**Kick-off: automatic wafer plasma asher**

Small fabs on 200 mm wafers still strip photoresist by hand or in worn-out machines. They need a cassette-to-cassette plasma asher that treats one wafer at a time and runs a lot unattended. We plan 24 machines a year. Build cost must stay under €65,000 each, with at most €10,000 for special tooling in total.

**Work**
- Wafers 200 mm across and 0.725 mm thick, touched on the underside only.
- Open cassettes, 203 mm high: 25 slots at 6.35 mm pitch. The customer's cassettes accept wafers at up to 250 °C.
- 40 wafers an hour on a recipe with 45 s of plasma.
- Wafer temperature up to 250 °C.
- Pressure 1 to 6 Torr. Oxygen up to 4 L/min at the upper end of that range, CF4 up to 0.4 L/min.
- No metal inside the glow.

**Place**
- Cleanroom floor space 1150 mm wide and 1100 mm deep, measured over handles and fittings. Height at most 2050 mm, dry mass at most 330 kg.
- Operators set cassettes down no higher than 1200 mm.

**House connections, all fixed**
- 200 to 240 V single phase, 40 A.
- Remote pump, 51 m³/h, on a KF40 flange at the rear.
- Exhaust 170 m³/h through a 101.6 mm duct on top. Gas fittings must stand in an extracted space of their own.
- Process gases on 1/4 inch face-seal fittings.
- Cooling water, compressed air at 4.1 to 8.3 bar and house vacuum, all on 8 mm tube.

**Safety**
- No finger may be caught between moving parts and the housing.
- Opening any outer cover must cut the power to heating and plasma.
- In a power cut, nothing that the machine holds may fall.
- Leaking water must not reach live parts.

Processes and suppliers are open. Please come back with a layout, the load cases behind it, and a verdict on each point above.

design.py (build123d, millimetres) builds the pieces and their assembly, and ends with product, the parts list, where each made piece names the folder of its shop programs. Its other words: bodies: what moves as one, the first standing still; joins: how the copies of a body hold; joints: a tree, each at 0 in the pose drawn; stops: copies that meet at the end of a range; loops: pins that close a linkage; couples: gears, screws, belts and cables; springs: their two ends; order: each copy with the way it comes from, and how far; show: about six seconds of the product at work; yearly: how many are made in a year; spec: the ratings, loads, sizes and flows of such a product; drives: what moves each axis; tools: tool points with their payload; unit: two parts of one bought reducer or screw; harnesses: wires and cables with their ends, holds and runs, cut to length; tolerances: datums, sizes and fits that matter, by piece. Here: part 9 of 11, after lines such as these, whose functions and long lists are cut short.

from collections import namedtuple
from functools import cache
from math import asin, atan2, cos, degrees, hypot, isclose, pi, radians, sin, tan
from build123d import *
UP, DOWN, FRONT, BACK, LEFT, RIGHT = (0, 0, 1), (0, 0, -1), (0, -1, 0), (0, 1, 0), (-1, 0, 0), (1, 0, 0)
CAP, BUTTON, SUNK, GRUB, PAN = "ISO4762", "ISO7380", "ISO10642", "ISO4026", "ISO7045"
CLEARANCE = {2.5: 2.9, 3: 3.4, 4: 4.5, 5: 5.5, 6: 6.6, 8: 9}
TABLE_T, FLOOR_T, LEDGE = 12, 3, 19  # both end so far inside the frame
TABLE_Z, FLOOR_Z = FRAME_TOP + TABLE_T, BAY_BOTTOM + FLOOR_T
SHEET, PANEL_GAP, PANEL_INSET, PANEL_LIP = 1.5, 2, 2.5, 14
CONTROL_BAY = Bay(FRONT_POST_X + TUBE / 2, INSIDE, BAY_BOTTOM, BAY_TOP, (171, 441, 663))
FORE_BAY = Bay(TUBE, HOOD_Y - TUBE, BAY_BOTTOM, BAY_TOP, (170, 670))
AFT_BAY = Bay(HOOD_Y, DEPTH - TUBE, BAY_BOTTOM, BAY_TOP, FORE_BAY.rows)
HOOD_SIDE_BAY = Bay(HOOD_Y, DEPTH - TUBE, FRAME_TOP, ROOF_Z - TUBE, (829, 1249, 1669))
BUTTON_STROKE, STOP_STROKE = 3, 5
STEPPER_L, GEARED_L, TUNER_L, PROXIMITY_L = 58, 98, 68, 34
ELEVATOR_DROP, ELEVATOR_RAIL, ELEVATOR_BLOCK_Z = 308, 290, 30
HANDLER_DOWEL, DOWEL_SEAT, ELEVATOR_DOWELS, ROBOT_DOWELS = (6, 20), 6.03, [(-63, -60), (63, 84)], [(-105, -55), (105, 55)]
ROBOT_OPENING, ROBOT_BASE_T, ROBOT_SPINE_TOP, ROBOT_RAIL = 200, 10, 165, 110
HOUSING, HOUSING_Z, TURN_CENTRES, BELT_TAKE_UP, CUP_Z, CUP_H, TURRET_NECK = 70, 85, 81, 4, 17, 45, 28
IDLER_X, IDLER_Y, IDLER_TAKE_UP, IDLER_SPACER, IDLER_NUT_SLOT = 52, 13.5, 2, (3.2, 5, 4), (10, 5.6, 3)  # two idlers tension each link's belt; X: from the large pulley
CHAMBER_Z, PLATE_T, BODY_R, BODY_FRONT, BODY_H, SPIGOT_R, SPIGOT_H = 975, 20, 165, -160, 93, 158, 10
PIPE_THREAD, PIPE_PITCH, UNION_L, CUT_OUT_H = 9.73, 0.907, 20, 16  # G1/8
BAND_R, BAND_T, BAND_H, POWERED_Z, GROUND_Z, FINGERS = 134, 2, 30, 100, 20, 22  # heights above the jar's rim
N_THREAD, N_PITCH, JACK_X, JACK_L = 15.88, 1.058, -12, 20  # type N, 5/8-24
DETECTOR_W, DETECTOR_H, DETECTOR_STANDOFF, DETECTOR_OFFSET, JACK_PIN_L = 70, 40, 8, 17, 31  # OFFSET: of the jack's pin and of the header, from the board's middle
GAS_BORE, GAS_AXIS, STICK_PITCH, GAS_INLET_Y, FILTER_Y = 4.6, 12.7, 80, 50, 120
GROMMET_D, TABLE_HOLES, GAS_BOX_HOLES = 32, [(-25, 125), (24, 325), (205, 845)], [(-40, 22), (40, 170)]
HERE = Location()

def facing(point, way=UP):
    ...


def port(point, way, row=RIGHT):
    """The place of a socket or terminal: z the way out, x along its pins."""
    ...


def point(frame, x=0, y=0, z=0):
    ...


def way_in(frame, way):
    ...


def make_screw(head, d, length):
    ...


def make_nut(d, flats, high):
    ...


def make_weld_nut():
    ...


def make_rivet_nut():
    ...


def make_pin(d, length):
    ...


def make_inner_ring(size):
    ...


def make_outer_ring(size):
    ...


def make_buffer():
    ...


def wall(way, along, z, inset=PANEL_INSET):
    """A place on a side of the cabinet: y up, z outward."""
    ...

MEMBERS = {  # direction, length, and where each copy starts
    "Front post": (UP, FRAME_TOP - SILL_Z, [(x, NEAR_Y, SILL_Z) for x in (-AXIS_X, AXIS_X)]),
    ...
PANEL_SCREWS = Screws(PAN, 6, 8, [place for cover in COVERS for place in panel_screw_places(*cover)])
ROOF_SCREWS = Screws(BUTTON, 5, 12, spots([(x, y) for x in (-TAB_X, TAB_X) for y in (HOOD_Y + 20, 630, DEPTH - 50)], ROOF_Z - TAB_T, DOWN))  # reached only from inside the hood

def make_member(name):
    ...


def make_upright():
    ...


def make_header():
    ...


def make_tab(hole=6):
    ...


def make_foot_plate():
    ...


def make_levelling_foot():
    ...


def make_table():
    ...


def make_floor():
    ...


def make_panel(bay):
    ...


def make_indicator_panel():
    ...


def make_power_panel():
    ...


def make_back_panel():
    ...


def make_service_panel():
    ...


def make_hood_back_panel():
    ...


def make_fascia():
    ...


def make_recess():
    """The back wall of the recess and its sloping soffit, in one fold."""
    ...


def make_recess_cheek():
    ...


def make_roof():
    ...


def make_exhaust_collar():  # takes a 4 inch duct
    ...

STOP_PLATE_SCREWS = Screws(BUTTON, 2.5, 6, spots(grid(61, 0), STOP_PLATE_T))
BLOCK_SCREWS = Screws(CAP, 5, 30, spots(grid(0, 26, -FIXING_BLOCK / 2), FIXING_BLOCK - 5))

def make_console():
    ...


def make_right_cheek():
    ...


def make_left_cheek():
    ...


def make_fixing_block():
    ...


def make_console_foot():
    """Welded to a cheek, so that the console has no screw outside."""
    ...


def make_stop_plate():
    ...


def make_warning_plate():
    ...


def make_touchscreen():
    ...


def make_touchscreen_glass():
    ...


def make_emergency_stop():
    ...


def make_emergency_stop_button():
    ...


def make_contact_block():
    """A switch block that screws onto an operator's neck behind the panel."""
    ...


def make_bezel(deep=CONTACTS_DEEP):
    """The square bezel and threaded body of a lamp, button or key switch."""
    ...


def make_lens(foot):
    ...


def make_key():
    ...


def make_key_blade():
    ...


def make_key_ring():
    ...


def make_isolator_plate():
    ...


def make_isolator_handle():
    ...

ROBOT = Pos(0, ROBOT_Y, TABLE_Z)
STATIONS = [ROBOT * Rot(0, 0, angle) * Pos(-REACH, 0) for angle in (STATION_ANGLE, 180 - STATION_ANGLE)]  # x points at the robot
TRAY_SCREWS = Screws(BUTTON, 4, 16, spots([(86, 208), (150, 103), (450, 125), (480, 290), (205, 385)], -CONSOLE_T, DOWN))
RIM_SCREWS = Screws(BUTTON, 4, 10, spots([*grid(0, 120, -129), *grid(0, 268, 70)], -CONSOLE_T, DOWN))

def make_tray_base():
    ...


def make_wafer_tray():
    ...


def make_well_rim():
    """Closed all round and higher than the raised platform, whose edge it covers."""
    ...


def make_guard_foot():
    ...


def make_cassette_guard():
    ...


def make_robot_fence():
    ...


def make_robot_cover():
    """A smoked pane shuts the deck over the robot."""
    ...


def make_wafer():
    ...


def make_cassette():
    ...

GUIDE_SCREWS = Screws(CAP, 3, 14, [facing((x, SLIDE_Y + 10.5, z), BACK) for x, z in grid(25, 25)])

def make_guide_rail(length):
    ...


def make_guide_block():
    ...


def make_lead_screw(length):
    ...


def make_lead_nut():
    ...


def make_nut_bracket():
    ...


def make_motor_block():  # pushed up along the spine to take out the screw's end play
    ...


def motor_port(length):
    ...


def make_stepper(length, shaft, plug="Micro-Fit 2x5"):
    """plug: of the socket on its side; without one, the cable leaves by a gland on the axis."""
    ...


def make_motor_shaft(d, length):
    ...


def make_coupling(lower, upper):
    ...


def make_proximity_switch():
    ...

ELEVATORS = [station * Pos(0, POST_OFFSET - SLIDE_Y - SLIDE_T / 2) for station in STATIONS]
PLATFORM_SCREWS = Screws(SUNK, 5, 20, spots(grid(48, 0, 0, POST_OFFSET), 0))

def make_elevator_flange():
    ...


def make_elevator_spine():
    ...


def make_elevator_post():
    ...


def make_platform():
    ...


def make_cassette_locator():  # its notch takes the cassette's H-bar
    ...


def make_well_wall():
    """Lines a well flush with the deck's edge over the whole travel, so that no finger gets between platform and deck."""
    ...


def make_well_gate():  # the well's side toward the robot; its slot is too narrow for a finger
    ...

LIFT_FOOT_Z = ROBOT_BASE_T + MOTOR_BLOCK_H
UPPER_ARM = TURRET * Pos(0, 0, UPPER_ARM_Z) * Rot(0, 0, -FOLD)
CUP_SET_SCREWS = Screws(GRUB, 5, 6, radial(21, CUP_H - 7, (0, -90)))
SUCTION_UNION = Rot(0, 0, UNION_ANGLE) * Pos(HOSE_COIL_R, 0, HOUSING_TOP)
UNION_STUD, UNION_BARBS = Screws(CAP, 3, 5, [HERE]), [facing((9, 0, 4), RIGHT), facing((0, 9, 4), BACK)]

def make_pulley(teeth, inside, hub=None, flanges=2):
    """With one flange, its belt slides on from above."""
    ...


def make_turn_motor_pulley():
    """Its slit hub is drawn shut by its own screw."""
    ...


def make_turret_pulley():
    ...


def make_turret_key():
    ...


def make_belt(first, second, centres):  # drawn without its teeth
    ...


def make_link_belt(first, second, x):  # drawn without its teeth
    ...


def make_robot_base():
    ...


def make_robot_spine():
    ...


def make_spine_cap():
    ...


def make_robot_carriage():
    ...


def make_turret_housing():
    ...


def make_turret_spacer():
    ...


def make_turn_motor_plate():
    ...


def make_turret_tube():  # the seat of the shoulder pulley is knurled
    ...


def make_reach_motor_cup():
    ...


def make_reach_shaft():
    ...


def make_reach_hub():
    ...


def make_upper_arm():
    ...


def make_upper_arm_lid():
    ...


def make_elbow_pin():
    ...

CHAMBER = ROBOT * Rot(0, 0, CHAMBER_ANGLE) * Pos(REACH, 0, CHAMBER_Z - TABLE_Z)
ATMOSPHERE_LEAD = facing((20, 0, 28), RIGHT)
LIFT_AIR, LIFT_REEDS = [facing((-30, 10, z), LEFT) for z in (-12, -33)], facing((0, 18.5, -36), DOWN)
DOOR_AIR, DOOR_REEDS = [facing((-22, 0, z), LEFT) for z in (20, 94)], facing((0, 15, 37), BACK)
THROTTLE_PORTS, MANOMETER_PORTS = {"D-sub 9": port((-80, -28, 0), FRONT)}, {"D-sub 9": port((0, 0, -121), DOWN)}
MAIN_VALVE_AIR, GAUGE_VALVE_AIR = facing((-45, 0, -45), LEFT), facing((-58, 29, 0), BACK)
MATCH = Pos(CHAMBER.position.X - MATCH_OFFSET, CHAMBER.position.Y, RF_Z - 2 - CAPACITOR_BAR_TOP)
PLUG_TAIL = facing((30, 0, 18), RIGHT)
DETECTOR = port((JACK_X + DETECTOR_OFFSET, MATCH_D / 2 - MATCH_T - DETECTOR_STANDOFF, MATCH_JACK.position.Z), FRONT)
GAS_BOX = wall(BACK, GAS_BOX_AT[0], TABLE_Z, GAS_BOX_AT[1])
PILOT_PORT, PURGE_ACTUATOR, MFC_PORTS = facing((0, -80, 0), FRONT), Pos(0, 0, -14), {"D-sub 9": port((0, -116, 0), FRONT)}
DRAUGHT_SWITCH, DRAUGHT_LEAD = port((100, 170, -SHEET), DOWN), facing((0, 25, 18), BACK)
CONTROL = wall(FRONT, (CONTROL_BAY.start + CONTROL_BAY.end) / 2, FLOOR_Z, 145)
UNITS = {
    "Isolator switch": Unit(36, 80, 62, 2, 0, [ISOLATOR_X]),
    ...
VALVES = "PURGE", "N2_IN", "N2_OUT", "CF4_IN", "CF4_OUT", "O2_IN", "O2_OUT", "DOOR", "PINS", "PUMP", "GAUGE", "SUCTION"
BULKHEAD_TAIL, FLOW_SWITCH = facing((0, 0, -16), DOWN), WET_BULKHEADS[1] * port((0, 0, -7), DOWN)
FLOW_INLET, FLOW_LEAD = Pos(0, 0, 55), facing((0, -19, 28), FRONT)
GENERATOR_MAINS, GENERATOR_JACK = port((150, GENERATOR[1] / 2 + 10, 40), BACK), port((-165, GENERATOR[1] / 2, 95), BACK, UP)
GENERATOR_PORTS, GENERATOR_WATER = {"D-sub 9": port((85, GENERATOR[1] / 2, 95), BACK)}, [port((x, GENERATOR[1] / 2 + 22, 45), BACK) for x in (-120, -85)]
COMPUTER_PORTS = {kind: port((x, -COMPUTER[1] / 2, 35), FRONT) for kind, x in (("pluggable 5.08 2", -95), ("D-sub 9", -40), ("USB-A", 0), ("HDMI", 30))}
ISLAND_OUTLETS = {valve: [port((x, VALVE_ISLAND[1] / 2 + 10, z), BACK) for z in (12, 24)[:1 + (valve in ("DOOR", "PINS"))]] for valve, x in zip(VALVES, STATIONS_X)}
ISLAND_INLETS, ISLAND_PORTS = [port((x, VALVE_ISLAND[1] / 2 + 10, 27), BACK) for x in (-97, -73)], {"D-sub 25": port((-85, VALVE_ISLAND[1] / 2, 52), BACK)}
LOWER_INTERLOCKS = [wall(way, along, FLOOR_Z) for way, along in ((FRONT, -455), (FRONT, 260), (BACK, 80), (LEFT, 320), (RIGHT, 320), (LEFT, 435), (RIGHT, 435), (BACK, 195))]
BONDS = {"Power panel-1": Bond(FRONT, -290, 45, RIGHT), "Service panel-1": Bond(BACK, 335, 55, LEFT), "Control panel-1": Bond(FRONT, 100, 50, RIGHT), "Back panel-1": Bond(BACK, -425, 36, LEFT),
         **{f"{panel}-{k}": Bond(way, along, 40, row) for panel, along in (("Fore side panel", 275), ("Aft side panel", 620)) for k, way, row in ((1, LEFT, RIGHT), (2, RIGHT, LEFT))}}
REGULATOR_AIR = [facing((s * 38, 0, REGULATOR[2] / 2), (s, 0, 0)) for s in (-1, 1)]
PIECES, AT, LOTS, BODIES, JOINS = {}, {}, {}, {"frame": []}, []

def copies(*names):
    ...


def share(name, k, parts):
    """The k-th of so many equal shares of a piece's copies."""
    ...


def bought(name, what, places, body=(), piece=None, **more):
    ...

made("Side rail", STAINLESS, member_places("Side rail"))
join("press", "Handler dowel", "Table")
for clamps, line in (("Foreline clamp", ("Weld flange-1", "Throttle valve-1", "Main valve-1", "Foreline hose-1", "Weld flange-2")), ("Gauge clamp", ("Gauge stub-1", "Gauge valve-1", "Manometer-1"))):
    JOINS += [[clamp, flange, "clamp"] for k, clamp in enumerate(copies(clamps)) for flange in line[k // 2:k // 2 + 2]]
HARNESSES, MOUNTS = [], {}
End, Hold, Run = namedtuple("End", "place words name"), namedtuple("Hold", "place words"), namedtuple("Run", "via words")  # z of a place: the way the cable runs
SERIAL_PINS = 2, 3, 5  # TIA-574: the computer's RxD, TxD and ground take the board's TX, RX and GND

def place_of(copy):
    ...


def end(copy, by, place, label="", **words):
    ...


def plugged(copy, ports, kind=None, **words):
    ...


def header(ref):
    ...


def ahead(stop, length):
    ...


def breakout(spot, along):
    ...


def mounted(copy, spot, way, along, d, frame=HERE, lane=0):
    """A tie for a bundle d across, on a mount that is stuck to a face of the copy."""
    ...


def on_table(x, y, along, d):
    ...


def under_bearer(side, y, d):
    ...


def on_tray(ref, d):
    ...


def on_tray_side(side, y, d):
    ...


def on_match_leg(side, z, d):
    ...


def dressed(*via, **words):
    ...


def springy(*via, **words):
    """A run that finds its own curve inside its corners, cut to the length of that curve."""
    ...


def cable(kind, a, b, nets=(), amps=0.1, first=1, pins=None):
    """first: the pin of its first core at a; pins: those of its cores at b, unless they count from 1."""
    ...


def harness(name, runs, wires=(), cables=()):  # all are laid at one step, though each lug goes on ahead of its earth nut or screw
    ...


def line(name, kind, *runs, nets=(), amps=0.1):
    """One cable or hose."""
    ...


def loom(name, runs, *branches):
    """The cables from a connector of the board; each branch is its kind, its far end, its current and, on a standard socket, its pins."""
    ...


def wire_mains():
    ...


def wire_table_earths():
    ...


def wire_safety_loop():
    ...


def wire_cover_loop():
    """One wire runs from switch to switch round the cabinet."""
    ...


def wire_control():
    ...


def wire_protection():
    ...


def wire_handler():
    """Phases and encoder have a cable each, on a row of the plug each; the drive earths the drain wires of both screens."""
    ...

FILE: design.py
def wire_process():
    screened = {count: f"{count}x0.25 screened cable" for count in (3, 4, 5)}
    ties, far = on_tray("J2", 5), plugged("RF generator-1", GENERATOR_PORTS, keyed="by its label")
    y = far.place.position.Y
    loom("Generator control", [dressed(header("J2"), "z", *ties[:2]), springy(ties[1], "y x", (2, y, 480), (70, y, 330), "z", far)], ("6x0.14 screened cable", far, 0.05))

    ties, far, bearer = on_tray("J3", 6.8), plugged("Valve island-1", ISLAND_PORTS), under_bearer(-1, 595, 6.8)
    loom("Valve cable", [springy(header("J3"), "z", *ties[:3], "y", (10, 595, ties[0].place.position.Z), ahead(bearer, 45), bearer, "xy", ahead(far, 70), far)], ("18x0.14 cable", far, 0.5))

    ties, bearer = on_tray("J4", 10.3), under_bearer(-1, 620, 10.3)
    meters = [plugged(copy, MFC_PORTS, exit=list(DOWN), keyed="by the length of its branch") for copy in copies("Oxygen controller", "CF4 controller")]
    draught = end("Draught switch-1", "lead", DRAUGHT_LEAD)
    fork, inside = breakout((-352, 606, 800), UP), breakout(point(GAS_BOX, *GAS_BOX_HOLES[1], 60), BACK)
    loom("Gas loom", [dressed(header("J4"), "z", *ties[:3], "y", (10, 620, ties[0].place.position.Z), ahead(bearer, 45), bearer, "xy", fork, "xz", inside),
                      dressed(fork, ahead(fork, 30), ahead(draught, 35), draught),
                      *[dressed(inside, ahead(inside, 60), tuple(Vector(ahead(meter, 25)) - Vector(0, 0, 110)), meter) for meter in meters]],
         *[(screened[4], meter, 0.2) for meter in meters], ("2x0.25 cable", draught, 0.01))

    ties, leg = on_tray("J5", 11.6), [on_match_leg(1, z, 11.6) for z in (890, 1030)]
    motors = [end(copy, "Micro-Fit 2x3", motor_port(TUNER_L), keyed="by the length of its branch") for copy in copies("Match motor")]
    detector = End(MATCH * DETECTOR * port((DETECTOR_OFFSET, -DETECTOR_H / 2, 5), FRONT), {"board": "Detector board-1", "ref": "J1", "fitted_in_place": True}, "detector")
    loom("Match loom", [dressed(header("J5"), "z", *ties, "y x", (22, 835, 785), ahead(leg[0], -35), *leg), *[dressed(leg[1], ahead(leg[1], 35), ahead(far, 50), far) for far in (*motors, detector)]],
         *[(screened[5], motor, 0.3) for motor in motors], (screened[4], detector, 0.03))

    fork = breakout((*TABLE_HOLES[2], TABLE_Z + 18), UP)
    side, edge = mounted("Chamber body-1", (-20, BODY_R, 40), BACK, UP, 7.2, CHAMBER), mounted("Chamber plate-1", (-70, BODY_R, -PLATE_T / 2), BACK, LEFT, 4.3, CHAMBER)
    lid = mounted("Shield lid-1", (135, 0, BAND_T), UP, LEFT, 7.2, AT["Shield lid"][0] * Rot(0, 0, 137))
    fan, glow = end("Shield fan-1", "lead", facing((-40, -20, 8), LEFT)), end("Glow sensor-1", "lead", Pos(0, 0, PROXIMITY_L))
    pins, door, pressure = end("Lift cylinder-1", "lead", LIFT_REEDS), end("Door cylinder-1", "lead", DOOR_REEDS), end("Atmosphere switch-1", "lead", ATMOSPHERE_LEAD)
    loom("Reactor loom", [dressed(header("J6"), "z", *on_tray("J6", 11.4), "y", fork, ahead(fork, 60), ahead(side, -90), side, ahead(side, 60), ahead(lid, -55), lid),
                          dressed(lid, ahead(fan, 25), fan), dressed(lid, ahead(lid, 25), "z", ahead(glow, 30), glow),
                          dressed(fork, ahead(fork, 25), ahead(pins, 25), pins), dressed(fork, ahead(fork, 40), ahead(edge, -30), edge), springy(edge, ahead(edge, 25), ahead(door, 60), door),
                          dressed(fork, ahead(fork, 50), ahead(pressure, 50), pressure)],
         ("2x0.25 cable", fan, 0.13), *[("3x0.25 cable", far, 0.02) for far in (glow, pins, door)], ("2x0.25 cable", pressure, 0.01))

    ties = on_tray("J7", 10.3)[:2] + on_tray("J7", 4.2)[2:]
    throttle, gauge, flow = plugged("Throttle valve-1", THROTTLE_PORTS), plugged("Manometer-1", MANOMETER_PORTS, exit=list(FRONT)), end("Flow switch-1", "lead", FLOW_LEAD)
    panel = mounted("Service panel-1", (0, 0, -SHEET), DOWN, FRONT, 4.2, wall(BACK, flow.place.position.X - 60, 490))
    loom("Vacuum loom", [dressed(header("J7"), "z", *ties, ahead(ties[3], 85), ahead(panel, -35), panel, ahead(panel, 30), ahead(flow, 35), flow), dressed(ties[1], ahead(ties[1], 45), ahead(throttle, 85), throttle),
                         dressed(ties[1], ahead(ties[1], 45), tuple(Vector(ahead(gauge, 25)) - Vector(0, 80, 0)), gauge)],
         (screened[4], throttle, 0.5), (screened[4], gauge, 0.05), ("2x0.25 cable", flow, 0.01))

    tie, far = on_tray("J8", 4.8)[0], plugged("Computer-1", COMPUTER_PORTS, "D-sub 9")
    plate = [mounted("Control plate-1", (far.place.position.X - CONTROL.position.X, y, -FLOOR_T), DOWN, BACK, 4.8, CONTROL) for y in (330, 120)]
    loom("Serial cable", [dressed(header("J8"), "z", tie, ahead(tie, 55), (325, 255, tie.place.position.Z), (325, 215, 560), ahead(plate[0], 50), *plate, "z", far)], (screened[3], far, 0.01, SERIAL_PINS))

    match, generator = (end(jack, "N", place * Pos(0, 0, JACK_L) * PLUG_TAIL, drawn=plug) for jack, place, plug in zip(("RF jack-1", "RF generator-1"), (HERE, GENERATOR_JACK), copies("RF plug")))
    leg = on_match_leg(-1, 980, 10.3)
    line("RF cable", "coax RG-213", springy(generator, ahead(generator, 90), (-22, 838, 480), (-22, 838, 800), ahead(leg, -60), leg, ahead(leg, 40), ahead(match, 45), match))


def lay_hoses():
    def fitting(copy, place, label=""):
        return end(copy, "fitting", place, label)

    thick, thin, hot = "PU hose 8x6", "PU hose 4x2.5", "PFA hose 8x6"
    water, (vacuum, air) = fitting("Water valve-1", FLOW_INLET), [fitting(copy, BULKHEAD_TAIL) for copy in ("Bulkhead union-3", "Air lock-out valve-1")]
    cooler = [fitting("RF generator-1", place) for place in GENERATOR_WATER]
    jacket = [fitting(copy, Pos(0, 0, UNION_L)) for copy in copies("Water union")]
    flow, ties = fitting("Flow switch-1", FLOW_INLET), [on_tray_side(1, y, 8) for y in (712, 688)]
    line("Water supply", hot, springy(water, ahead(water, 105), ahead(cooler[0], 160), cooler[0]))
    line("Water link", hot, springy(cooler[1], "x", ties[1], ahead(ties[1], 70), ahead(jacket[1], 110), jacket[1]))
    line("Water return", hot, springy(jacket[0], ahead(jacket[0], 110), ahead(ties[0], 70), ties[0], "z", flow))

    regulator = [fitting("Air regulator-1", place) for place in REGULATOR_AIR]
    line("Air supply", thick, springy(air, ahead(air, 110), ahead(regulator[0], 70), regulator[0]))
    for name, start, inlet, y in (("Air feed", regulator[1], ISLAND_INLETS[0], 736), ("Vacuum feed", vacuum, ISLAND_INLETS[1], 760)):
        side, right, left, far = on_tray_side(1, y, 8), under_bearer(1, y, 8), under_bearer(-1, y, 8), fitting("Valve island-1", inlet)
        line(name, thick, springy(start, ahead(start, 95), ahead(side, -120), side, "z", right, left, "x y", ahead(far, 55), far))

    outlets = {valve: [fitting("Valve island-1", place, f"{valve} {k}") for k, place in enumerate(places, 1)] for valve, places in ISLAND_OUTLETS.items()}
    valves = [fitting("Purge valve-1", PURGE_ACTUATOR * PILOT_PORT), *[fitting(f"Gas valve-{k}", PILOT_PORT) for k in (5, 6, 3, 4, 1, 2)]]
    starts = [outlets[valve][0] for valve in VALVES[:len(valves)]]
    x, y, z = point(GAS_BOX, *GAS_BOX_HOLES[0])
    gather, inside = breakout((x, y - 55, z), BACK), mounted("Gas box-1", (x, y + 85, TABLE_Z + SHEET), UP, BACK, 12.7)
    harness("Gas pilot hoses", [*[springy(start, ahead(start, 20), ahead(gather, -20), gather) for start in starts], springy(gather, (x, y, z), inside),
                                *[springy(inside, ahead(inside, 55), (max(x - STICK_PITCH, min(x, far.place.position.X + 40)), y + 140, far.place.position.Z - 60), ahead(far, 45), far) for far in valves]],
            cables=[cable(thin, *ends) for ends in zip(starts, valves)])

    starts = [start for valve in VALVES[len(valves):-1] for start in outlets[valve]]
    door, pins = ([fitting(copy, place, str(k)) for k, place in enumerate(places, 1)] for copy, places in (("Door cylinder-1", DOOR_AIR), ("Lift cylinder-1", LIFT_AIR)))
    pump, gauge = fitting("Main valve-1", MAIN_VALVE_AIR), fitting("Gauge valve-1", GAUGE_VALVE_AIR)
    first, second, third = breakout((-150, 620, TABLE_Z + 12), RIGHT), on_table(-60, 690, BACK, 10.8), on_table(70, 755, RIGHT, 8.3)
    fourth, side, aside = on_table(200, 740, RIGHT, 4), on_tray_side(1, 662, 4), on_table(110, 585, RIGHT, 4)
    harness("Reactor pilot hoses", [*[springy(start, "y", first) for start in starts], springy(first, "x", second, "y", third, fourth, ahead(fourth, 70), ahead(side, 150), side, ahead(side, -50), ahead(pump, 45), pump),
                                    springy(first, on_table(-20, 600, RIGHT, 4), aside, ahead(aside, 35), ahead(gauge, 45), gauge),
                                    *[springy(second, ahead(second, 45), ahead(far, 65), far) for far in door], *[springy(third, ahead(third, 50), ahead(far, 45), far) for far in pins]],
            cables=[cable(thin, *ends) for ends in zip(starts, [*door, *pins, pump, gauge])])

    start, tie = outlets["SUCTION"][0], on_table(-150, 585, RIGHT, 4)
    union, arm = [fitting("Suction union-1", place) for place in UNION_BARBS], fitting("Suction barb-1", Pos(0, 0, 9))
    line("Suction hose", thin, springy(start, "y", tie, ahead(tie, 70), ahead(union[0], 90), union[0]))
    coil = [point(ROBOT * Rot(0, 0, 45 * k) * SUCTION_UNION, z=4 + 2.2 * k) for k in range(1, 13)]  # its turns take up the arm's swing
    line("Suction coil", thin, Run([union[1], 420, *coil, arm], {}))


wire_mains()
wire_safety_loop()
wire_cover_loop()
wire_control()
wire_protection()
wire_handler()
wire_process()
lay_hoses()
wire_table_earths()
bought("Tie mount", "self-adhesive cable tie mount 19 x 19", [place for place, _ in MOUNTS.values()], material="PA6", finish="white plastic")
JOINS += [[mount, carrier, "glue"] for mount, (_, carrier) in zip(copies("Tie mount"), MOUNTS.values())]


# Order of assembly

def named(what):
    what = [what] if isinstance(what, str) else what
    return [copy for name in what for copy in LOTS.get(name, [name])]


def put(what, way=None, travel=60, frame=HERE):
    return {"put": named(what), **({"from": way_in(frame, way), "travel": travel} if way else {})}


def led(what, *moves):
    return {"put": named(what), "path": [list(move) for move in moves]}


def laid(what, how="wound"):  # a closed belt is slipped over its pulleys, not wound
    return {"put": named(what), "in_place": how}


def axial(what, travel=25):
    """Steps that bring each copy in along its own z, those of one direction together."""
    ways = {}
    for copy in named(what):
        ways.setdefault(tuple(way_in(place_of(copy), UP if travel > 0 else DOWN)), []).append(copy)
    return [{"put": group, "from": list(way), "travel": abs(travel)} for way, group in ways.items()]


def singly(what, travel=25):
    return [step for copy in named(what) for step in axial(copy, travel)]


def mounts_on(*names):
    """Sticks the tie mounts to these pieces."""
    return singly([mount for mount, (_, carrier) in zip(copies("Tie mount"), MOUNTS.values()) if carrier in copies(*names)], 35)


def group(name, *steps):
    return {"group": name, "steps": list(steps)}


FRAME_STEPS = [
    put("Side rail-1"), put("Front post-1", FRONT), put("Rear post-1", BACK), put("Side rail-2", LEFT), put("Cross rail", RIGHT),
    put(["Side rail-5", "Side rail-7"], DOWN), put("Floor", RIGHT, 1000), put("Floor nut", DOWN), put(["Front post-2", "Rear post-2"], RIGHT), put(["Side rail-3", "Side rail-4"], RIGHT),
    put(["Side rail-6", "Side rail-8"], UP),
    *[put(f"Middle post-{k + 1}", way) for k, way in enumerate((FRONT, BACK, LEFT, RIGHT))],
    put("Upright", UP), put("Roof rail", UP), put("Header", UP), *axial(["Tab", "Roof tab"], 40), put("Foot plate", DOWN), *axial("Floor earth stud"), *singly(["Drip curb", "Rear drip curb", "Leak switch"], 40), *axial("Fascia nut"),
    *[step for k in range(1, 5) for step in (group(f"foot {k}", put(f"Levelling foot-{k}"), put(f"Foot nut-{k}", UP)), put(f"@foot {k}", DOWN))],
    *mounts_on("Floor", *MEMBERS),
]


def stop_steps(*rails):
    """Slides an end stop onto each end of the rails."""
    return [put(f"End stop-{2 * rail + k}", way, 40) for rail in rails for k, way in ((1, LEFT), (2, RIGHT))]


def earth_steps(k):
    return [*axial(copies("Panel earth stud", "Console earth stud")[k - 1]), *axial(copies("Panel earth nut")[k - 1])]


BASE_STEPS = [
    *singly(copies("Cover interlock")[:len(LOWER_INTERLOCKS)], 40), *singly(copies("Interlock screw")[:2 * len(LOWER_INTERLOCKS)], 80),
    group("power plate", put("Power plate"), *axial([*share("Plate foot nut", 0, 2), *share("DIN rail nut", 0, 2), *copies("Duct nut")[:8]]), *mounts_on("Power plate"), put("DIN rail", FRONT), *axial(share("DIN rail screw", 0, 2)), *stop_steps(0, 1),
          put("Power duct", FRONT), put("Power riser", FRONT), *axial(copies("Duct screw")[:8], 50)),
    put("@power plate", LEFT, 420), *axial(share("Plate foot screw", 0, 2)),
    *[step for k in range(1, 5) for step in (group(f"brace {k}", put(f"Plate brace-{k}"), *axial(copies("Brace nut")[k - 1])), led(f"@brace {k}", (0, 20, 0), (0, 0, 300)))],
    *axial(["Brace foot screw", *share("Brace screw", 0, 2)], 50),
    led("RF generator", (0, 0, 80), (0, 540, 0)), led("Computer", (0, 0, 220), (-300, 0, 0), (0, 580, 0)), *singly(["Air regulator", "Inlet block"], 120), *singly(copies("Unit screw")[:-4], 160),
    *axial("RF plug-2"), *mounts_on("RF generator"), put("Table", FRONT, 950), *axial("Table screw"), *axial("Handler dowel"), *axial("Interlock standoff", 45), *mounts_on("Table"), *singly(["Slot grommet", "Table grommet"], 20),
]
FAN_STEPS = [*axial("Bay fan"), *axial("Bay fan screw", 40), *axial("Bay fan nut")]
COVER_STEPS = [
    group("console", put("Console"), put("Left cheek", LEFT), put("Right cheek", RIGHT), put("Console foot", DOWN), *earth_steps(len(BONDS) + 2),
          *axial(["Touchscreen", "Touchscreen glass"], 60), *axial("Touchscreen screw"), *axial(["Stop plate", "Warning plate"]), *axial("Stop plate screw"),
          *axial(["Emergency stop", "Emergency stop button"], 40), *axial("Emergency contact block-1", -30),
          put("Tray base", UP), put("Wafer tray", UP), *axial("Tray screw"), put("Well rim", UP), *axial("Rim screw"),
          put("Guard foot", UP), *axial("Guard foot screw"), put("Cassette guard", UP), *axial("Guard screw"), put("Robot fence", UP), *axial("Fence screw"),
          put("Robot cover", UP), *axial("Robot cover screw")),
    group("fascia", put("Fascia"), put("Recess", BACK), put("Recess cheek-1", (-1, 1, 0)), put("Recess cheek-2", (1, 1, 0))),
    led("@fascia", (0, -50, 0), (0, 0, 20), (0, -450, 0)), *axial("Fascia screw", 15),
    *axial("Earth screw-3"), led("@console", (0, 0, 25), (0, -460, 0)),
    *[led(share("Console screw", k, 2), (0, 0, -55), (side * 120, 0, 0)) for k, side in enumerate((-1, 1))],  # in through the open sides, below the rails
    group("roof", put("Roof"), put("Roof nut", UP), put("Gas box duct", DOWN), put("Exhaust collar", UP)), put("@roof", UP, 440),
    *[led(share("Roof screw", k, 2), (0, 0, -45), (side * 120, 0, 0)) for k, side in enumerate((-1, 1))],
    group("indicators", put("Indicator panel"), *earth_steps(len(BONDS) + 1), *mounts_on("Indicator panel"), *axial(["Pilot lamp", "Green lens", "Red lens"], 60), *axial(["Push button", "Push button cap"], 60),
          *axial(["Panel stop", "Panel stop button"], 60), *axial("Emergency contact block-2", -30), *axial(["Key switch", "Key barrel", "Key blade"], 60), *axial(copies("Switch nut")[:-1], -60)),
    put("@indicators", FRONT), *axial(copies("Panel screw")[:4]),
    *singly("Earth nut", 30), *singly([f"Earth screw-{k}" for k in (1, 2, 4)], 40),
    group("terminal cover", put("Terminal cover floor"), put("Terminal cover", UP), put("Water sleeve", UP, 90), put("Terminal grommet", DOWN)),
    led("@terminal cover", (0, 0, -60), (113, 79, 0), (200, -60, 0)),  # wires and hoses are drawn through it before it is lifted
    led(copies("Terminal cover screw")[1], way_in(place_of(copies("Terminal cover screw")[1]), (0, 0, 40)), (0, 220, 0)), *axial([copies("Terminal cover screw")[k] for k in (0, 2, 3)], 12),
    *[led(lid, (0, -22, 0), (9, 0, 0), (0, -80, 0)) for lid in copies("Power duct lid")[:2]], led("Power riser lid", (0, -22, 0), (105, 0, 0), (0, -80, 0)),
    *singly(["Power duct lid-3", "Control duct lid", "Control riser lid"], 30), put("Gas box cover", BACK), *axial("Gas cover screw", 40),
    led("Match cover", (0, 0, 70), (0, -135, 0), (0, 0, 120)), *axial("Match cover screw", 12),
    group("power cover", put("Power panel"), *earth_steps(1), *axial(["Isolator plate", "Isolator handle"], 70), *axial(copies("Switch nut")[-1], -70)),
    put("@power cover", FRONT, 100),
    *[step for k, panel in list(enumerate(BONDS, 1))[2:] for step in (group(f"cover {k}", put(panel), *earth_steps(k), *FAN_STEPS * (panel == "Back panel-1")), put(f"@cover {k}", BONDS[panel].way))],
    *axial(["Hood side panel", "Hood back panel"], 60), *axial(copies("Panel screw")[4:]),
    put("Spare key", FRONT), laid("Key ring", "opened"),
]


def rings(name, k):
    return [f"{name} inner-{k}", f"{name} outer-{k}"]


def screw_drive_steps(k, frame, slide, spindle):
    """Fits the k-th screw drive to its spine and rail."""
    def own(name, way=None, travel=45):
        return put(share(name, k - 1, 3), way, travel, frame)
    return [
        own("Guide block", UP, 320),
        group(f"slide {k}", put(slide), own("Nut bracket", BACK), own("Nut bracket screw", FRONT), own("Flag screw", FRONT)),
        put(f"@slide {k}", BACK, 150, frame), own("Guide screw", BACK),
        put([spindle, f"Lead nut-{k}"], DOWN, 400), own("Lead nut screw", DOWN),
        group(f"foot block {k}", own("Motor block"), put(rings("Foot bearing", k), UP), own("Lower buffer", UP)),
        put(f"@foot block {k}", DOWN, 80), own("Motor block screw", FRONT),
    ]


def screw_motor_steps(k, frame):
    """The k-th drive's motor comes last: while the head bearing is pressed on, an anvil in the motor block's bore backs the screw."""
    return [put(f"Screw coupling-{k}", DOWN), put([f"Screw motor-{k}", f"Screw motor shaft-{k}"], DOWN),
            led(share("Screw motor screw", k - 1, 3), (0, 0, 50), way_in(frame, (0, 150, 0)))]


def elevator_steps(k):
    frame = ELEVATORS[k - 1]
    return [
        group(f"elevator {k}", put(f"Elevator spine-{k}"), put(f"Elevator rail-{k}", BACK, 30, frame), *axial(share("Elevator rail screw", k - 1, 2)),
              *screw_drive_steps(k, frame, f"Elevator post-{k}", f"Elevator lead screw-{k}"), *axial([f"Limit switch-{2 * k - 1}", f"Limit switch-{2 * k}"], 40),
              group(f"flange {k}", put(f"Elevator flange-{k}"), put(rings("Head bearing", k), DOWN), put(copies("Upper buffer")[k - 1], DOWN), put(f"Cassette sensor-{k}", DOWN)),
              put(f"@flange {k}", UP, 320), *axial(share("Spine screw", k - 1, 2)), *screw_motor_steps(k, frame)),
        led(f"@elevator {k}", (0, 0, 430), (0, -550, 0)), *axial(share("Elevator screw", k - 1, 2)),
    ]


def idler_steps(k):
    """Fits the k-th link's idlers, and slides them in until the belt is taut."""
    return [put(share("Idler spacer", k, 2), UP, 20), *[put(rings("Idler bearing", 2 * k + i), UP, 20) for i in (1, 2)], *axial(share("Idler screw", k, 2)), *axial(share("Idler nut", k, 2), 5)]


HANDLER_STEPS = [
    *elevator_steps(1), *elevator_steps(2),
    group("robot", put("Robot spine"), put("Robot rail", BACK), *axial("Robot rail screw"), *screw_drive_steps(3, HERE, "Robot carriage", "Robot lead screw"),
          *axial("Limit switch-5", 40), group("cap", put("Spine cap"), put(rings("Head bearing", 3), DOWN), put(copies("Upper buffer")[2], DOWN)), put("@cap", UP), *axial("Spine cap screw"),
          *screw_motor_steps(3, HERE),
          group("turret", put("Turret housing"), put(rings("Turret bearing", 1), DOWN), put("Turret spacer", UP, 70), put(rings("Turret bearing", 2), UP),
                put("Turn motor plate", DOWN), *axial("Turn plate screw"),
                put(["Turn motor", "Turn motor shaft"], UP, 100), *axial("Turn motor screw"), put("Turret tube", UP, 130), put(rings("Reach bearing", 1), DOWN), put(rings("Reach bearing", 2), UP),
                *axial("Turret key", 10), put("Turret pulley", DOWN), put("Turn motor pulley", DOWN), laid("Turn belt")),
          put("@turret", BACK, 100), *axial("Housing screw", 60), *axial("Suction union"), put("Robot base", DOWN, 80), *axial("Robot spine screw"),
          group("upper link", put("Upper arm"), put("Elbow pin", UP), put("Link strip-1", DOWN), *axial("Suction barb")), put("@upper link", UP), put("Shoulder pulley", UP),
          group("fore link", put("Elbow hub"), put("Elbow pulley", DOWN), put(rings("Elbow bearing", 1), UP), put("Elbow spacer", UP), put(rings("Elbow bearing", 2), UP),
                put("Forearm", UP), *axial("Elbow screw"), put("Wrist pin", UP), put("Link strip-2", DOWN), laid("Upper arm belt")),
          put("@fore link", UP), *idler_steps(0), put("Upper arm lid", LEFT, 170, UPPER_ARM), *axial("Arm lid screw"),  # the slack belt slides onto the shoulder pulley, which has no upper flange
          group("shoulder", put("Reach shaft"), put("Reach hub", UP), *axial("Reach pin")), put("@shoulder", UP, 230), *axial("Reach shaft screw"),
          group("reach drive", put(["Reach motor", "Reach motor shaft"]), put("Reach coupling", UP), put("Reach motor cup", UP), *axial("Reach motor screw", 55)),
          put("@reach drive", DOWN, 130), *axial("Cup set screw, thread lock", 10),
          put("Elbow pin pulley", UP),  # the pulleys are pressed on in a jig that times their teeth
          group("wrist", put("Wrist hub"), put("Wrist pulley", DOWN), put(rings("Wrist bearing", 1), DOWN), put(rings("Wrist bearing", 2), UP)),
          put("@wrist", UP), laid("Forearm belt"), *idler_steps(1),
          group("link cover", put("Forearm cover"), put("Suction spigot-1", DOWN), put("Spigot O-ring-1", DOWN), put("Cover strip", UP)), put("@link cover", UP), *axial("Forearm cover screw"),
          group("holder", put("Blade holder"), put("Suction spigot-2", DOWN), put("Spigot O-ring-2", DOWN), put("Holder strip", UP)), put("@holder", UP), *axial("Holder screw"),
          put("Blade", UP), put("Blade strip", UP), put("Blade clamp", UP), *axial("Blade screw")),
    led("@robot", (0, 0, 400), (0, -650, 0)), *axial("Robot screw"),
    put("Well block", UP), *axial("Well block screw", 35),
    *[step for k in (1, 2) for step in (
        group(f"well {k}", put(f"Well wall-{k}"), put(f"Well gate-{k}", RIGHT, 30, STATIONS[k - 1])), led(f"@well {k}", (0, 0, 300), (0, -550, 0)))],
    *axial("Well screw", 15),
]
LOADING_STEPS = [*[led(copy, (0, 0, 200), (0, -450, 0)) for copy in copies("Platform")], *singly(["Platform screw", "Cassette locator", "Locator screw"], 90)]
WAFER_STEPS = [led("Carried wafer", (0, 0, 1), (*point(Pos(STATIONS[0].position - AT["Carried wafer"][0].position))[:2], 0), (0, 0, 200), (0, -450, 0)),
               group("lot", put("Cassette"), put("Wafer", RIGHT, 200, STATIONS[0])), led("@lot", (0, 0, 70), (175, 0, 0), (0, -100, 0))]


def at_reactor(what, way, travel=60):
    return put(what, way, travel, CHAMBER)


def clamp_steps(name, joints):
    halves = [2 * k + i for k in joints for i in (0, 1)]
    return [*[put(copies(name)[k], BACK, 40, AT[name][k]) for k in halves], *singly([copies(f"{name} screw")[k] for k in halves])]


REACTOR_STEPS = [
    group("reactor", put("Chamber plate"), put("Window O-ring", DOWN), put("Window cushion", DOWN),
          group("window", put("Window liner"), put("Window edge ring", UP), put("Lamp window", UP)), put("@window", DOWN),
          put("Window clamp", DOWN), *axial("Window clamp screw"),
          group("lamp house", put("Lamp house"), put("Water cover", DOWN), *axial("Water union"), put("Sleeve gasket", DOWN),
                *[step for k in range(3) for step in (
                    group(f"lamp {k + 1}", put(f"Heating lamp-{k + 1}"), at_reactor(f"Lamp holder-{2 * k + 1}", RIGHT), at_reactor(f"Lamp holder-{2 * k + 2}", LEFT)), put(f"@lamp {k + 1}", UP))],  # a lamp is sprung in after its holders
                *axial("Lamp holder screw"), *axial(["Thermal cut-out", "Lamp terminal block"]), *axial("Lamp terminal screw")),
          put("@lamp house", DOWN), *axial("Lamp house screw", 40), put("Baffle ring", UP), *axial("Baffle screw"), put("Rest pin", UP),
          group("lift seal", put("Lift flange"), put("Lift bellows", DOWN), put("Lift stem", DOWN, 100), put("Port O-ring-1", UP)), put("@lift seal", DOWN, 90), put("Lift post", DOWN),
          group("lift drive", put(["Lift cylinder", "Lift rod"]), put("Lift plate", UP), *axial("Lift cylinder screw"), put("Lift rod nut", UP)), put("@lift drive", DOWN), *axial("Lift plate screw"),
          put("Lift hoop", UP), *axial("Hoop screw"), put("Lift pin", UP), put("Platen", UP),
          group("exhaust stub", put("Foreline tube"), put("Exhaust flange", UP), put("Weld flange-1", DOWN), put("Exhaust O-ring", UP)), put("@exhaust stub", DOWN), *axial("Exhaust screw"),
          group("gauge port", put("Gauge stub"), put("Port O-ring-2", UP)), put("@gauge port", DOWN), *axial("Gauge screw"),
          put("Gauge ring-1", DOWN), put("Gauge valve", DOWN), put("Gauge ring-2", DOWN), put("Manometer", DOWN), *clamp_steps("Gauge clamp", (0, 1)),
          put("Chamber dowel", UP), put("Body O-ring", UP), put("Chamber body", UP), *axial("Chamber screw", 40), put("Chamber leg", DOWN), *axial("Thermocouple", 130), laid("Thermocouple sheath", "threaded"), *axial("Probe set screw", 80), *axial("Atmosphere switch"),
          group("door", put("Door shaft"), at_reactor("Door arm-1", FRONT), at_reactor("Door arm-2", BACK, 80),
                *[step for k, way, back in ((1, FRONT, BACK), (2, BACK, FRONT)) for step in (
                    group(f"hinge {k}", put(f"Hinge block-{k}"), at_reactor(f"Hinge bush-{k}", back)), at_reactor(f"@hinge {k}", way))],
                at_reactor("Door crank", BACK), *axial("Door pin"), at_reactor("Door", RIGHT), *axial(["Door jack screw, thread lock", "Door spring"]), *axial("Door screw"), at_reactor("Door seal", RIGHT)),
          at_reactor("@door", LEFT), *axial("Hinge screw", 40), at_reactor("Cylinder bracket", BACK), *axial("Cylinder bracket screw"),
          at_reactor(["Door cylinder", "Door rod"], BACK), *axial("Pivot screw"),
          put("Jar O-ring", UP), put("Jar cushion", UP), put("Bell jar", UP),
          group("ground electrode", put("Ground band"), put("Ground strap", DOWN)), put("@ground electrode", UP, 230), *axial("Strap screw"),
          group("powered electrode", put("Powered band"), put("Electrode finger", UP), *singly(["Band weld nut", "Lug weld nut"], 5), put("RF rod", LEFT)), put("@powered electrode", UP, 130),
          *singly(["Band screw", "Band spring", "Band washer", "Band spring screw", "Band nut"], 40),
          *axial("Retainer stud"), put("Retainer post", UP), put("Retainer pad", UP), put("Retaining ring", UP), *axial("Retainer screw"),
          group("shield", put("RF shield"), put("Shield lid", UP), put("Shield fan", UP), *axial("Fan screw", 40), *axial("Fan nut"), put("Glow sensor", UP), put("Glow sensor nut", DOWN)), put("@shield", UP, 240), *axial("Shield screw", 12),
          put("RF return strap", UP), *axial(share("RF return screw", 0, 2), 15), *mounts_on("Chamber plate", "Chamber body", "Shield lid")),
    led("@reactor", (0, 0, 120), (-40, 0, 0), (0, 480, 0)), *singly("Chamber leg screw", 70),
    group("match", put("Match base"), put("Match grommet", UP), put("Fixed capacitor", UP), *axial("Fixed capacitor foot screw"), put("Match leg", DOWN), *axial("Match leg screw"),
          put(["Capacitor frame", "Capacitor stator", "Capacitor wiper", "Capacitor rotor"], UP), *axial("Capacitor screw"), put("Match coupling", BACK),
          group("motor wall", put("Match wall"), put(["Match motor", "Match motor shaft"], BACK), *axial("Match motor screw", 20), *axial("Detector standoff"),
                group("detector", put("Detector board"), put("Current transformer", FRONT)), put("@detector", FRONT), *axial("Detector screw")),
          put("@motor wall", BACK), *axial("Match wall screw"), led("RF link", (0, 0, 30), (0, -200, 0)), put("RF earth strap", UP), *singly(["RF link screw", "Fixed capacitor screw"], 70),
          put("Match coil", UP), put("RF jack", BACK), put("RF plug-1", BACK)),
    put("RF strap", LEFT), led(copies("RF rod screw")[1], (-15, 0, 0), (0, 0, 8), (-60, 0, 0)), led("@match", (-200, 0, 0), (0, -40, 0), (-460, 0, 0)), *singly("Match foot screw", 70), *axial(share("RF return screw", 1, 2), 15), *axial(copies("RF rod screw")[0], 12),
    put("Foreline ring-1", DOWN), put(["Throttle valve", "Throttle vane"], DOWN), put("Foreline ring-2", DOWN), put(["Main valve", "Main valve poppet"], DOWN),
    put("Foreline ring-3", BACK), put("Foreline hose", BACK), *clamp_steps("Foreline clamp", (0, 1, 2)), put("Foreline ring-4", BACK),
]


def stick_steps(k, meter):
    return [group(f"stick {k}", put(f"Gas inlet tube-{k}"), put(f"Inlet gland-{k}", BACK), put(f"Female gland-{k}", UP), put(f"Gas filter-{k}", UP),
                  put(f"Gas valve-{2 * k - 1}", UP), put(meter, UP), put(f"Gas valve-{2 * k}", UP)), put(f"@stick {k}", DOWN)]


SERVICE_STEPS = [
    group("gas box", put("Gas box"), *mounts_on("Gas box"), put("Gas box pillar", BACK, 190), *axial("Gas pillar screw"), put("Gas box grommet", FRONT), put("Duct grommet", UP), put("Draught switch", FRONT), put("Bulkhead nut-5", BACK),
          group("gas train", put("Gas manifold"), *axial("Manifold plug"), *axial("Manifold gland"),
                *stick_steps(1, "Oxygen controller"), *stick_steps(2, "CF4 controller"), *stick_steps(3, "Purge valve")),
          put("@gas train", BACK, 190), *axial(["Gas valve screw", "Flow controller screw"])),
    put("Gas box block", UP), *axial("Gas block screw", 35), put("@gas box", BACK, 240), *axial("Gas box screw", 15), *axial("Gas side screw", 35),
    put("Inlet plate", BACK), *axial(["Inlet plate screw", "Inlet nut"], 40),  # a second spanner holds each gland from inside the open box
    group("gas line", put("Gas line"), put("Female gland-4", DOWN), put("Jar coupling", DOWN)), put("@gas line", UP, 80),
    put("Valve island", UP), *singly(copies("Unit screw")[-4:], 15), *singly(copies("Cover interlock")[len(LOWER_INTERLOCKS):-1], 40), put(copies("Cover interlock")[-1], DOWN, 40), *singly(copies("Interlock screw")[2 * len(LOWER_INTERLOCKS):], 35),
    *singly("Tray hanger", 45), put("Cable tray", FRONT, 800), *axial("Hanger screw"), *mounts_on("Cable tray"),
    group("control plate", put("Control plate"), *axial([*share("Plate foot nut", 1, 2), *share("DIN rail nut", 1, 2), *copies("Duct nut")[8:]]), *mounts_on("Control plate"), put(["Long DIN rail", "Short DIN rail"], FRONT), *axial(share("DIN rail screw", 1, 2)), *stop_steps(2, 3),
          put("Control duct", FRONT), put("Control riser", FRONT), *axial(copies("Duct screw")[8:], 50), *axial("Board standoff"), put("Control board", FRONT), *axial("Board screw")),
    led("@control plate", (0, 0, 32), (0, -190, 0)), *axial(share("Plate foot screw", 1, 2)), *axial(share("Brace screw", 1, 2), 50), *singly(list(UNITS), 30),
    group("service panel", put("Service panel"), *earth_steps(2), *mounts_on("Service panel"),
          group("pump port", put("Pump port tube"), put("Pump port plate", BACK), put("Weld flange-2", FRONT), put("Weld flange-3", BACK)),
          put("@pump port", BACK, 80), *axial("Pump port screw"), *axial(["Bulkhead union", "Mains gland"]), put(["Air lock-out valve", "Air lock-out knob"], BACK),
          put("Splash guard", FRONT), *axial([*copies("Bulkhead nut")[:4], "Gland nut"], -25), *axial(["Flow switch", "Water valve"])),
    put("@service panel", BACK, 100), *axial("Service panel screw"), *clamp_steps("Foreline clamp", (3,)),
]


if __name__ == "__main__":
    assembly = Compound(children=[
        *[place * make_member("Side rail") for place in AT["Side rail"]],  # Side rail
        *[place * make_member("Front post") for place in AT["Front post"]],  # Front post
        *[place * make_member("Rear post") for place in AT["Rear post"]],  # Rear post
        *[place * make_member("Cross rail") for place in AT["Cross rail"]],  # Cross rail
        *[place * make_member("Middle post") for place in AT["Middle post"]],  # Middle post
        *[place * make_member("Roof rail") for place in AT["Roof rail"]],  # Roof rail
        *[place * make_upright() for place in AT["Upright"]],  # Upright
        *[place * make_header() for place in AT["Header"]],  # Header
        *[place * make_tab(CLEARANCE[ROOF_SCREWS.d]) for place in AT["Roof tab"]],  # Roof tab
        *[place * make_tab() for place in AT["Tab"]],  # Tab
        *[place * make_foot_plate() for place in AT["Foot plate"]],  # Foot plate
        *[place * make_levelling_foot() for place in AT["Levelling foot"]],  # Levelling foot
        *[place * make_nut(16, 24, 8) for place in AT["Foot nut"]],  # Foot nut
        *[place * make_table() for place in AT["Table"]],  # Table
        *[place * make_screw(CAP, 6, 20) for place in AT["M6x20 cap screw"]],  # M6x20 cap screw
        *[place * make_pin(*HANDLER_DOWEL) for place in AT["Handler dowel"]],  # Handler dowel
        *[place * make_floor() for place in AT["Floor"]],  # Floor
        *[place * make_weld_nut() for place in AT["Floor nut"]],  # Floor nut
        *[place * make_indicator_panel() for place in AT["Indicator panel"]],  # Indicator panel
        *[place * make_power_panel() for place in AT["Power panel"]],  # Power panel
        *[place * make_panel(CONTROL_BAY) for place in AT["Control panel"]],  # Control panel
        *[place * make_panel(FORE_BAY) for place in AT["Fore side panel"]],  # Fore side panel
        *[place * make_panel(AFT_BAY) for place in AT["Aft side panel"]],  # Aft side panel
        *[place * make_back_panel() for place in AT["Back panel"]],  # Back panel
        *[place * make_service_panel() for place in AT["Service panel"]],  # Service panel

        *[place * make_panel(HOOD_SIDE_BAY) for place in AT["Hood side panel"]],  # Hood side panel
        *[place * make_hood_back_panel() for place in AT["Hood back panel"]],  # Hood back panel
        *[place * make_screw(*PANEL_SCREWS[:3]) for place in AT["Panel screw"]],  # Panel screw
        *[place * make_fascia() for place in AT["Fascia"]],  # Fascia
        *[place * make_recess() for place in AT["Recess"]],  # Recess
        *[place * make_recess_cheek() for place in AT["Recess cheek"]],  # Recess cheek
        *[place * make_rivet_nut() for place in AT["Fascia nut"]],  # Fascia nut
        *[place * make_roof() for place in AT["Roof"]],  # Roof
        *[place * make_exhaust_collar() for place in AT["Exhaust collar"]],  # Exhaust collar
        *[place * make_screw(*ROOF_SCREWS[:3]) for place in AT["Roof screw"]],  # Roof screw
        *[place * make_console() for place in AT["Console"]],  # Console
        *[place * make_left_cheek() for place in AT["Left cheek"]],  # Left cheek
        *[place * make_right_cheek() for place in AT["Right cheek"]],  # Right cheek
        *[place * make_fixing_block() for place in AT["Fixing block"]],  # Fixing block
        *[place * make_screw(*BLOCK_SCREWS[:3]) for place in AT["Fixing block screw"]],  # Fixing block screw
        *[place * make_console_foot() for place in AT["Console foot"]],  # Console foot
        *[place * make_touchscreen() for place in AT["Touchscreen"]],  # Touchscreen
        *[place * make_touchscreen_glass() for place in AT["Touchscreen glass"]],  # Touchscreen glass
        *[place * make_screw(CAP, 4, 8) for place in AT["M4x8 cap screw"]],  # M4x8 cap screw
        *[place * make_stop_plate() for place in AT["Stop plate"]],  # Stop plate
        *[place * make_screw(*STOP_PLATE_SCREWS[:3]) for place in AT["Stop plate screw"]],  # Stop plate screw
        *[place * make_warning_plate() for place in AT["Warning plate"]],  # Warning plate
        *[place * make_emergency_stop() for place in AT["Emergency stop"]],  # Emergency stop
        *[place * make_emergency_stop_button() for place in AT["Emergency stop button"]],  # Emergency stop button
        *[place * make_contact_block() for place in AT["Emergency contact block"]],  # Emergency contact block
        *[place * make_bezel() for place in AT["Pilot lamp"]],  # Pilot lamp
        *[place * make_lens(1) for place in AT["Green lens"]],  # Green lens
        *[place * make_lens(1) for place in AT["Red lens"]],  # Red lens
        *[place * make_bezel() for place in AT["Push button"]],  # Push button
        *[place * make_lens(1 + BUTTON_STROKE) for place in AT["Push button cap"]],  # Push button cap
        *[place * make_bezel(21) for place in AT["Panel stop"]],  # Panel stop
        *[place * make_lens(1 + BUTTON_STROKE) for place in AT["Panel stop button"]],  # Panel stop button
        *[place * make_bezel() for place in AT["Key switch"]],  # Key switch
        *[place * make_key() for place in AT["Key barrel"]],  # Key barrel
        *[place * make_key_blade() for place in AT["Key blade"]],  # Key blade
        *[place * make_key_ring() for place in AT["Key ring"]],  # Key ring
        *[place * make_key_blade() for place in AT["Spare key"]],  # Spare key
        *[place * make_nut(22, 27, 6) for place in AT["Switch nut"]],  # Switch nut
        *[place * make_isolator_plate() for place in AT["Isolator plate"]],  # Isolator plate
        *[place * make_isolator_handle() for place in AT["Isolator handle"]],  # Isolator handle
        *[place * make_tray_base() for place in AT["Tray base"]],  # Tray base
        *[place * make_wafer_tray() for place in AT["Wafer tray"]],  # Wafer tray
        *[place * make_screw(*TRAY_SCREWS[:3]) for place in AT["Tray screw"]],  # Tray screw
        *[place * make_well_rim() for place in AT["Well rim"]],  # Well rim
        *[place * make_screw(*RIM_SCREWS[:3]) for place in AT["M4x10 button screw"]],  # M4x10 button screw
        *[place * make_guard_foot() for place in AT["Guard foot"]],  # Guard foot
        *[place * make_cassette_guard() for place in AT["Cassette guard"]],  # Cassette guard
        *[place * make_robot_fence() for place in AT["Robot fence"]],  # Robot fence
        *[place * make_robot_cover() for place in AT["Robot cover"]],  # Robot cover
        *[place * make_motor_block() for place in AT["Motor block"]],  # Motor block
        *[place * make_screw(CAP, 5, 16) for place in AT["M5x16 cap screw"]],  # M5x16 cap screw
        *[place * make_stepper(STEPPER_L, 5) for place in AT["Screw motor"]],  # Screw motor
        *[place * make_motor_shaft(5, 18) for place in AT["Screw motor shaft"]],  # Screw motor shaft
        *[place * make_screw(CAP, 3, 35) for place in AT["M3x35 cap screw"]],  # M3x35 cap screw
        *[place * make_coupling(5, 8) for place in AT["Screw coupling"]],  # Screw coupling
        *[place * make_inner_ring("608") for place in AT["Foot bearing inner"]],  # Foot bearing inner
        *[place * make_outer_ring("608") for place in AT["Foot bearing outer"]],  # Foot bearing outer
        *[place * make_inner_ring("608") for place in AT["Head bearing inner"]],  # Head bearing inner
        *[place * make_outer_ring("608") for place in AT["Head bearing outer"]],  # Head bearing outer
        *[place * make_lead_screw(ELEVATOR_DROP) for place in AT["Elevator lead screw"]],  # Elevator lead screw
        *[place * make_lead_screw(ROBOT_SPINE_TOP - LIFT_FOOT_Z) for place in AT["Robot lead screw"]],  # Robot lead screw
        *[place * make_lead_nut() for place in AT["Lead nut"]],  # Lead nut
        *[place * make_screw(CAP, 3, 10) for place in AT["M3x10 cap screw"]],  # M3x10 cap screw
        *[place * make_nut_bracket() for place in AT["Nut bracket"]],  # Nut bracket
        *[place * make_screw(CAP, 5, 20) for place in AT["M5x20 cap screw"]],  # M5x20 cap screw
        *[place * make_guide_rail(ELEVATOR_RAIL) for place in AT["Elevator rail"]],  # Elevator rail
        *[place * make_guide_rail(ROBOT_RAIL) for place in AT["Robot rail"]],  # Robot rail
        *[place * make_guide_block() for place in AT["Guide block"]],  # Guide block
        *[place * make_screw(*GUIDE_SCREWS[:3]) for place in AT["Guide screw"]],  # Guide screw
        *[place * make_proximity_switch() for place in AT["Limit switch"]],  # Limit switch
        *[place * make_buffer() for place in AT["Buffer"]],  # Buffer
        *[place * make_elevator_flange() for place in AT["Elevator flange"]],  # Elevator flange
        *[place * make_proximity_switch() for place in AT["Cassette sensor"]],  # Cassette sensor
        *[place * make_elevator_spine() for place in AT["Elevator spine"]],  # Elevator spine
        *[place * make_screw(CAP, 3, 12) for place in AT["M3x12 cap screw"]],  # M3x12 cap screw
        *[place * make_elevator_post() for place in AT["Elevator post"]],  # Elevator post
        *[place * make_platform() for place in AT["Platform"]],  # Platform
        *[place * make_screw(*PLATFORM_SCREWS[:3]) for place in AT["Platform screw"]],  # Platform screw
        *[place * make_cassette_locator() for place in AT["Cassette locator"]],  # Cassette locator
        *[place * make_screw(SUNK, 3, 12) for place in AT["M3x12 countersunk screw"]],  # M3x12 countersunk screw
        *[place * make_well_wall() for place in AT["Well wall"]],  # Well wall
        *[place * make_well_gate() for place in AT["Well gate"]],  # Well gate
        *[place * make_screw(BUTTON, 5, 10) for place in AT["M5x10 button screw"]],  # M5x10 button screw
        *[place * make_cassette() for place in AT["Cassette"]],  # Cassette
        *[place * make_wafer() for place in AT["Wafer"]],  # Wafer
        *[place * make_wafer() for place in AT["Carried wafer"]],  # Carried wafer
        *[place * make_robot_base() for place in AT["Robot base"]],  # Robot base
        *[place * make_robot_spine() for place in AT["Robot spine"]],  # Robot spine
        *[place * make_spine_cap() for place in AT["Spine cap"]],  # Spine cap
        *[place * make_robot_carriage() for place in AT["Robot carriage"]],  # Robot carriage
        *[place * make_turret_housing() for place in AT["Turret housing"]],  # Turret housing
        *[place * make_inner_ring("6006") for place in AT["Turret bearing inner"]],  # Turret bearing inner
        *[place * make_outer_ring("6006") for place in AT["Turret bearing outer"]],  # Turret bearing outer
        *[place * make_turret_spacer() for place in AT["Turret spacer"]],  # Turret spacer
        *[place * make_turn_motor_plate() for place in AT["Turn motor plate"]],  # Turn motor plate
        *[place * make_screw(SUNK, 4, 12) for place in AT["M4x12 countersunk screw"]],  # M4x12 countersunk screw
        *[place * make_stepper(STEPPER_L, 5) for place in AT["Turn motor"]],  # Turn motor
        *[place * make_motor_shaft(5, 24) for place in AT["Turn motor shaft"]],  # Turn motor shaft
        *[place * make_turn_motor_pulley() for place in AT["Turn motor pulley"]],  # Turn motor pulley
        *[place * make_turret_pulley() for place in AT["Turret pulley"]],  # Turret pulley
        *[place * make_turret_key() for place in AT["Turret key"]],  # Turret key
        *[place * make_belt(20, 100, TURN_CENTRES) for place in AT["Turn belt"]],  # Turn belt
        *[place * make_turret_tube() for place in AT["Turret tube"]],  # Turret tube
        *[place * make_reach_motor_cup() for place in AT["Reach motor cup"]],  # Reach motor cup
        *[place * make_screw(*CUP_SET_SCREWS[:3]) for place in AT["Cup set screw, thread lock"]],  # Cup set screw, thread lock
        *[place * make_stepper(GEARED_L, 8, None) for place in AT["Reach motor"]],  # Reach motor
        *[place * make_motor_shaft(8, 15) for place in AT["Reach motor shaft"]],  # Reach motor shaft
        *[place * make_coupling(8, 8) for place in AT["Reach coupling"]],  # Reach coupling
        *[place * make_inner_ring("6800") for place in AT["Reach bearing inner"]],  # Reach bearing inner
        *[place * make_outer_ring("6800") for place in AT["Reach bearing outer"]],  # Reach bearing outer
        *[place * make_reach_shaft() for place in AT["Reach shaft"]],  # Reach shaft
        *[place * make_reach_hub() for place in AT["Reach hub"]],  # Reach hub
        *[place * make_pin(3, 12) for place in AT["Reach pin"]],  # Reach pin
        *[place * make_upper_arm() for place in AT["Upper arm"]],  # Upper arm
        *[place * make_upper_arm_lid() for place in AT["Upper arm lid"]],  # Upper arm lid
        *[place * make_pulley(60, 25, flanges=1) for place in AT["Shoulder pulley"]],  # Shoulder pulley
        *[place * make_pulley(30, 14) for place in AT["Elbow pulley"]],  # Elbow pulley
        *[place * make_link_belt(60, 30, IDLER_X) for place in AT["Upper arm belt"]],  # Upper arm belt
        *[place * make_elbow_pin() for place in AT["Elbow pin"]],  # Elbow pin
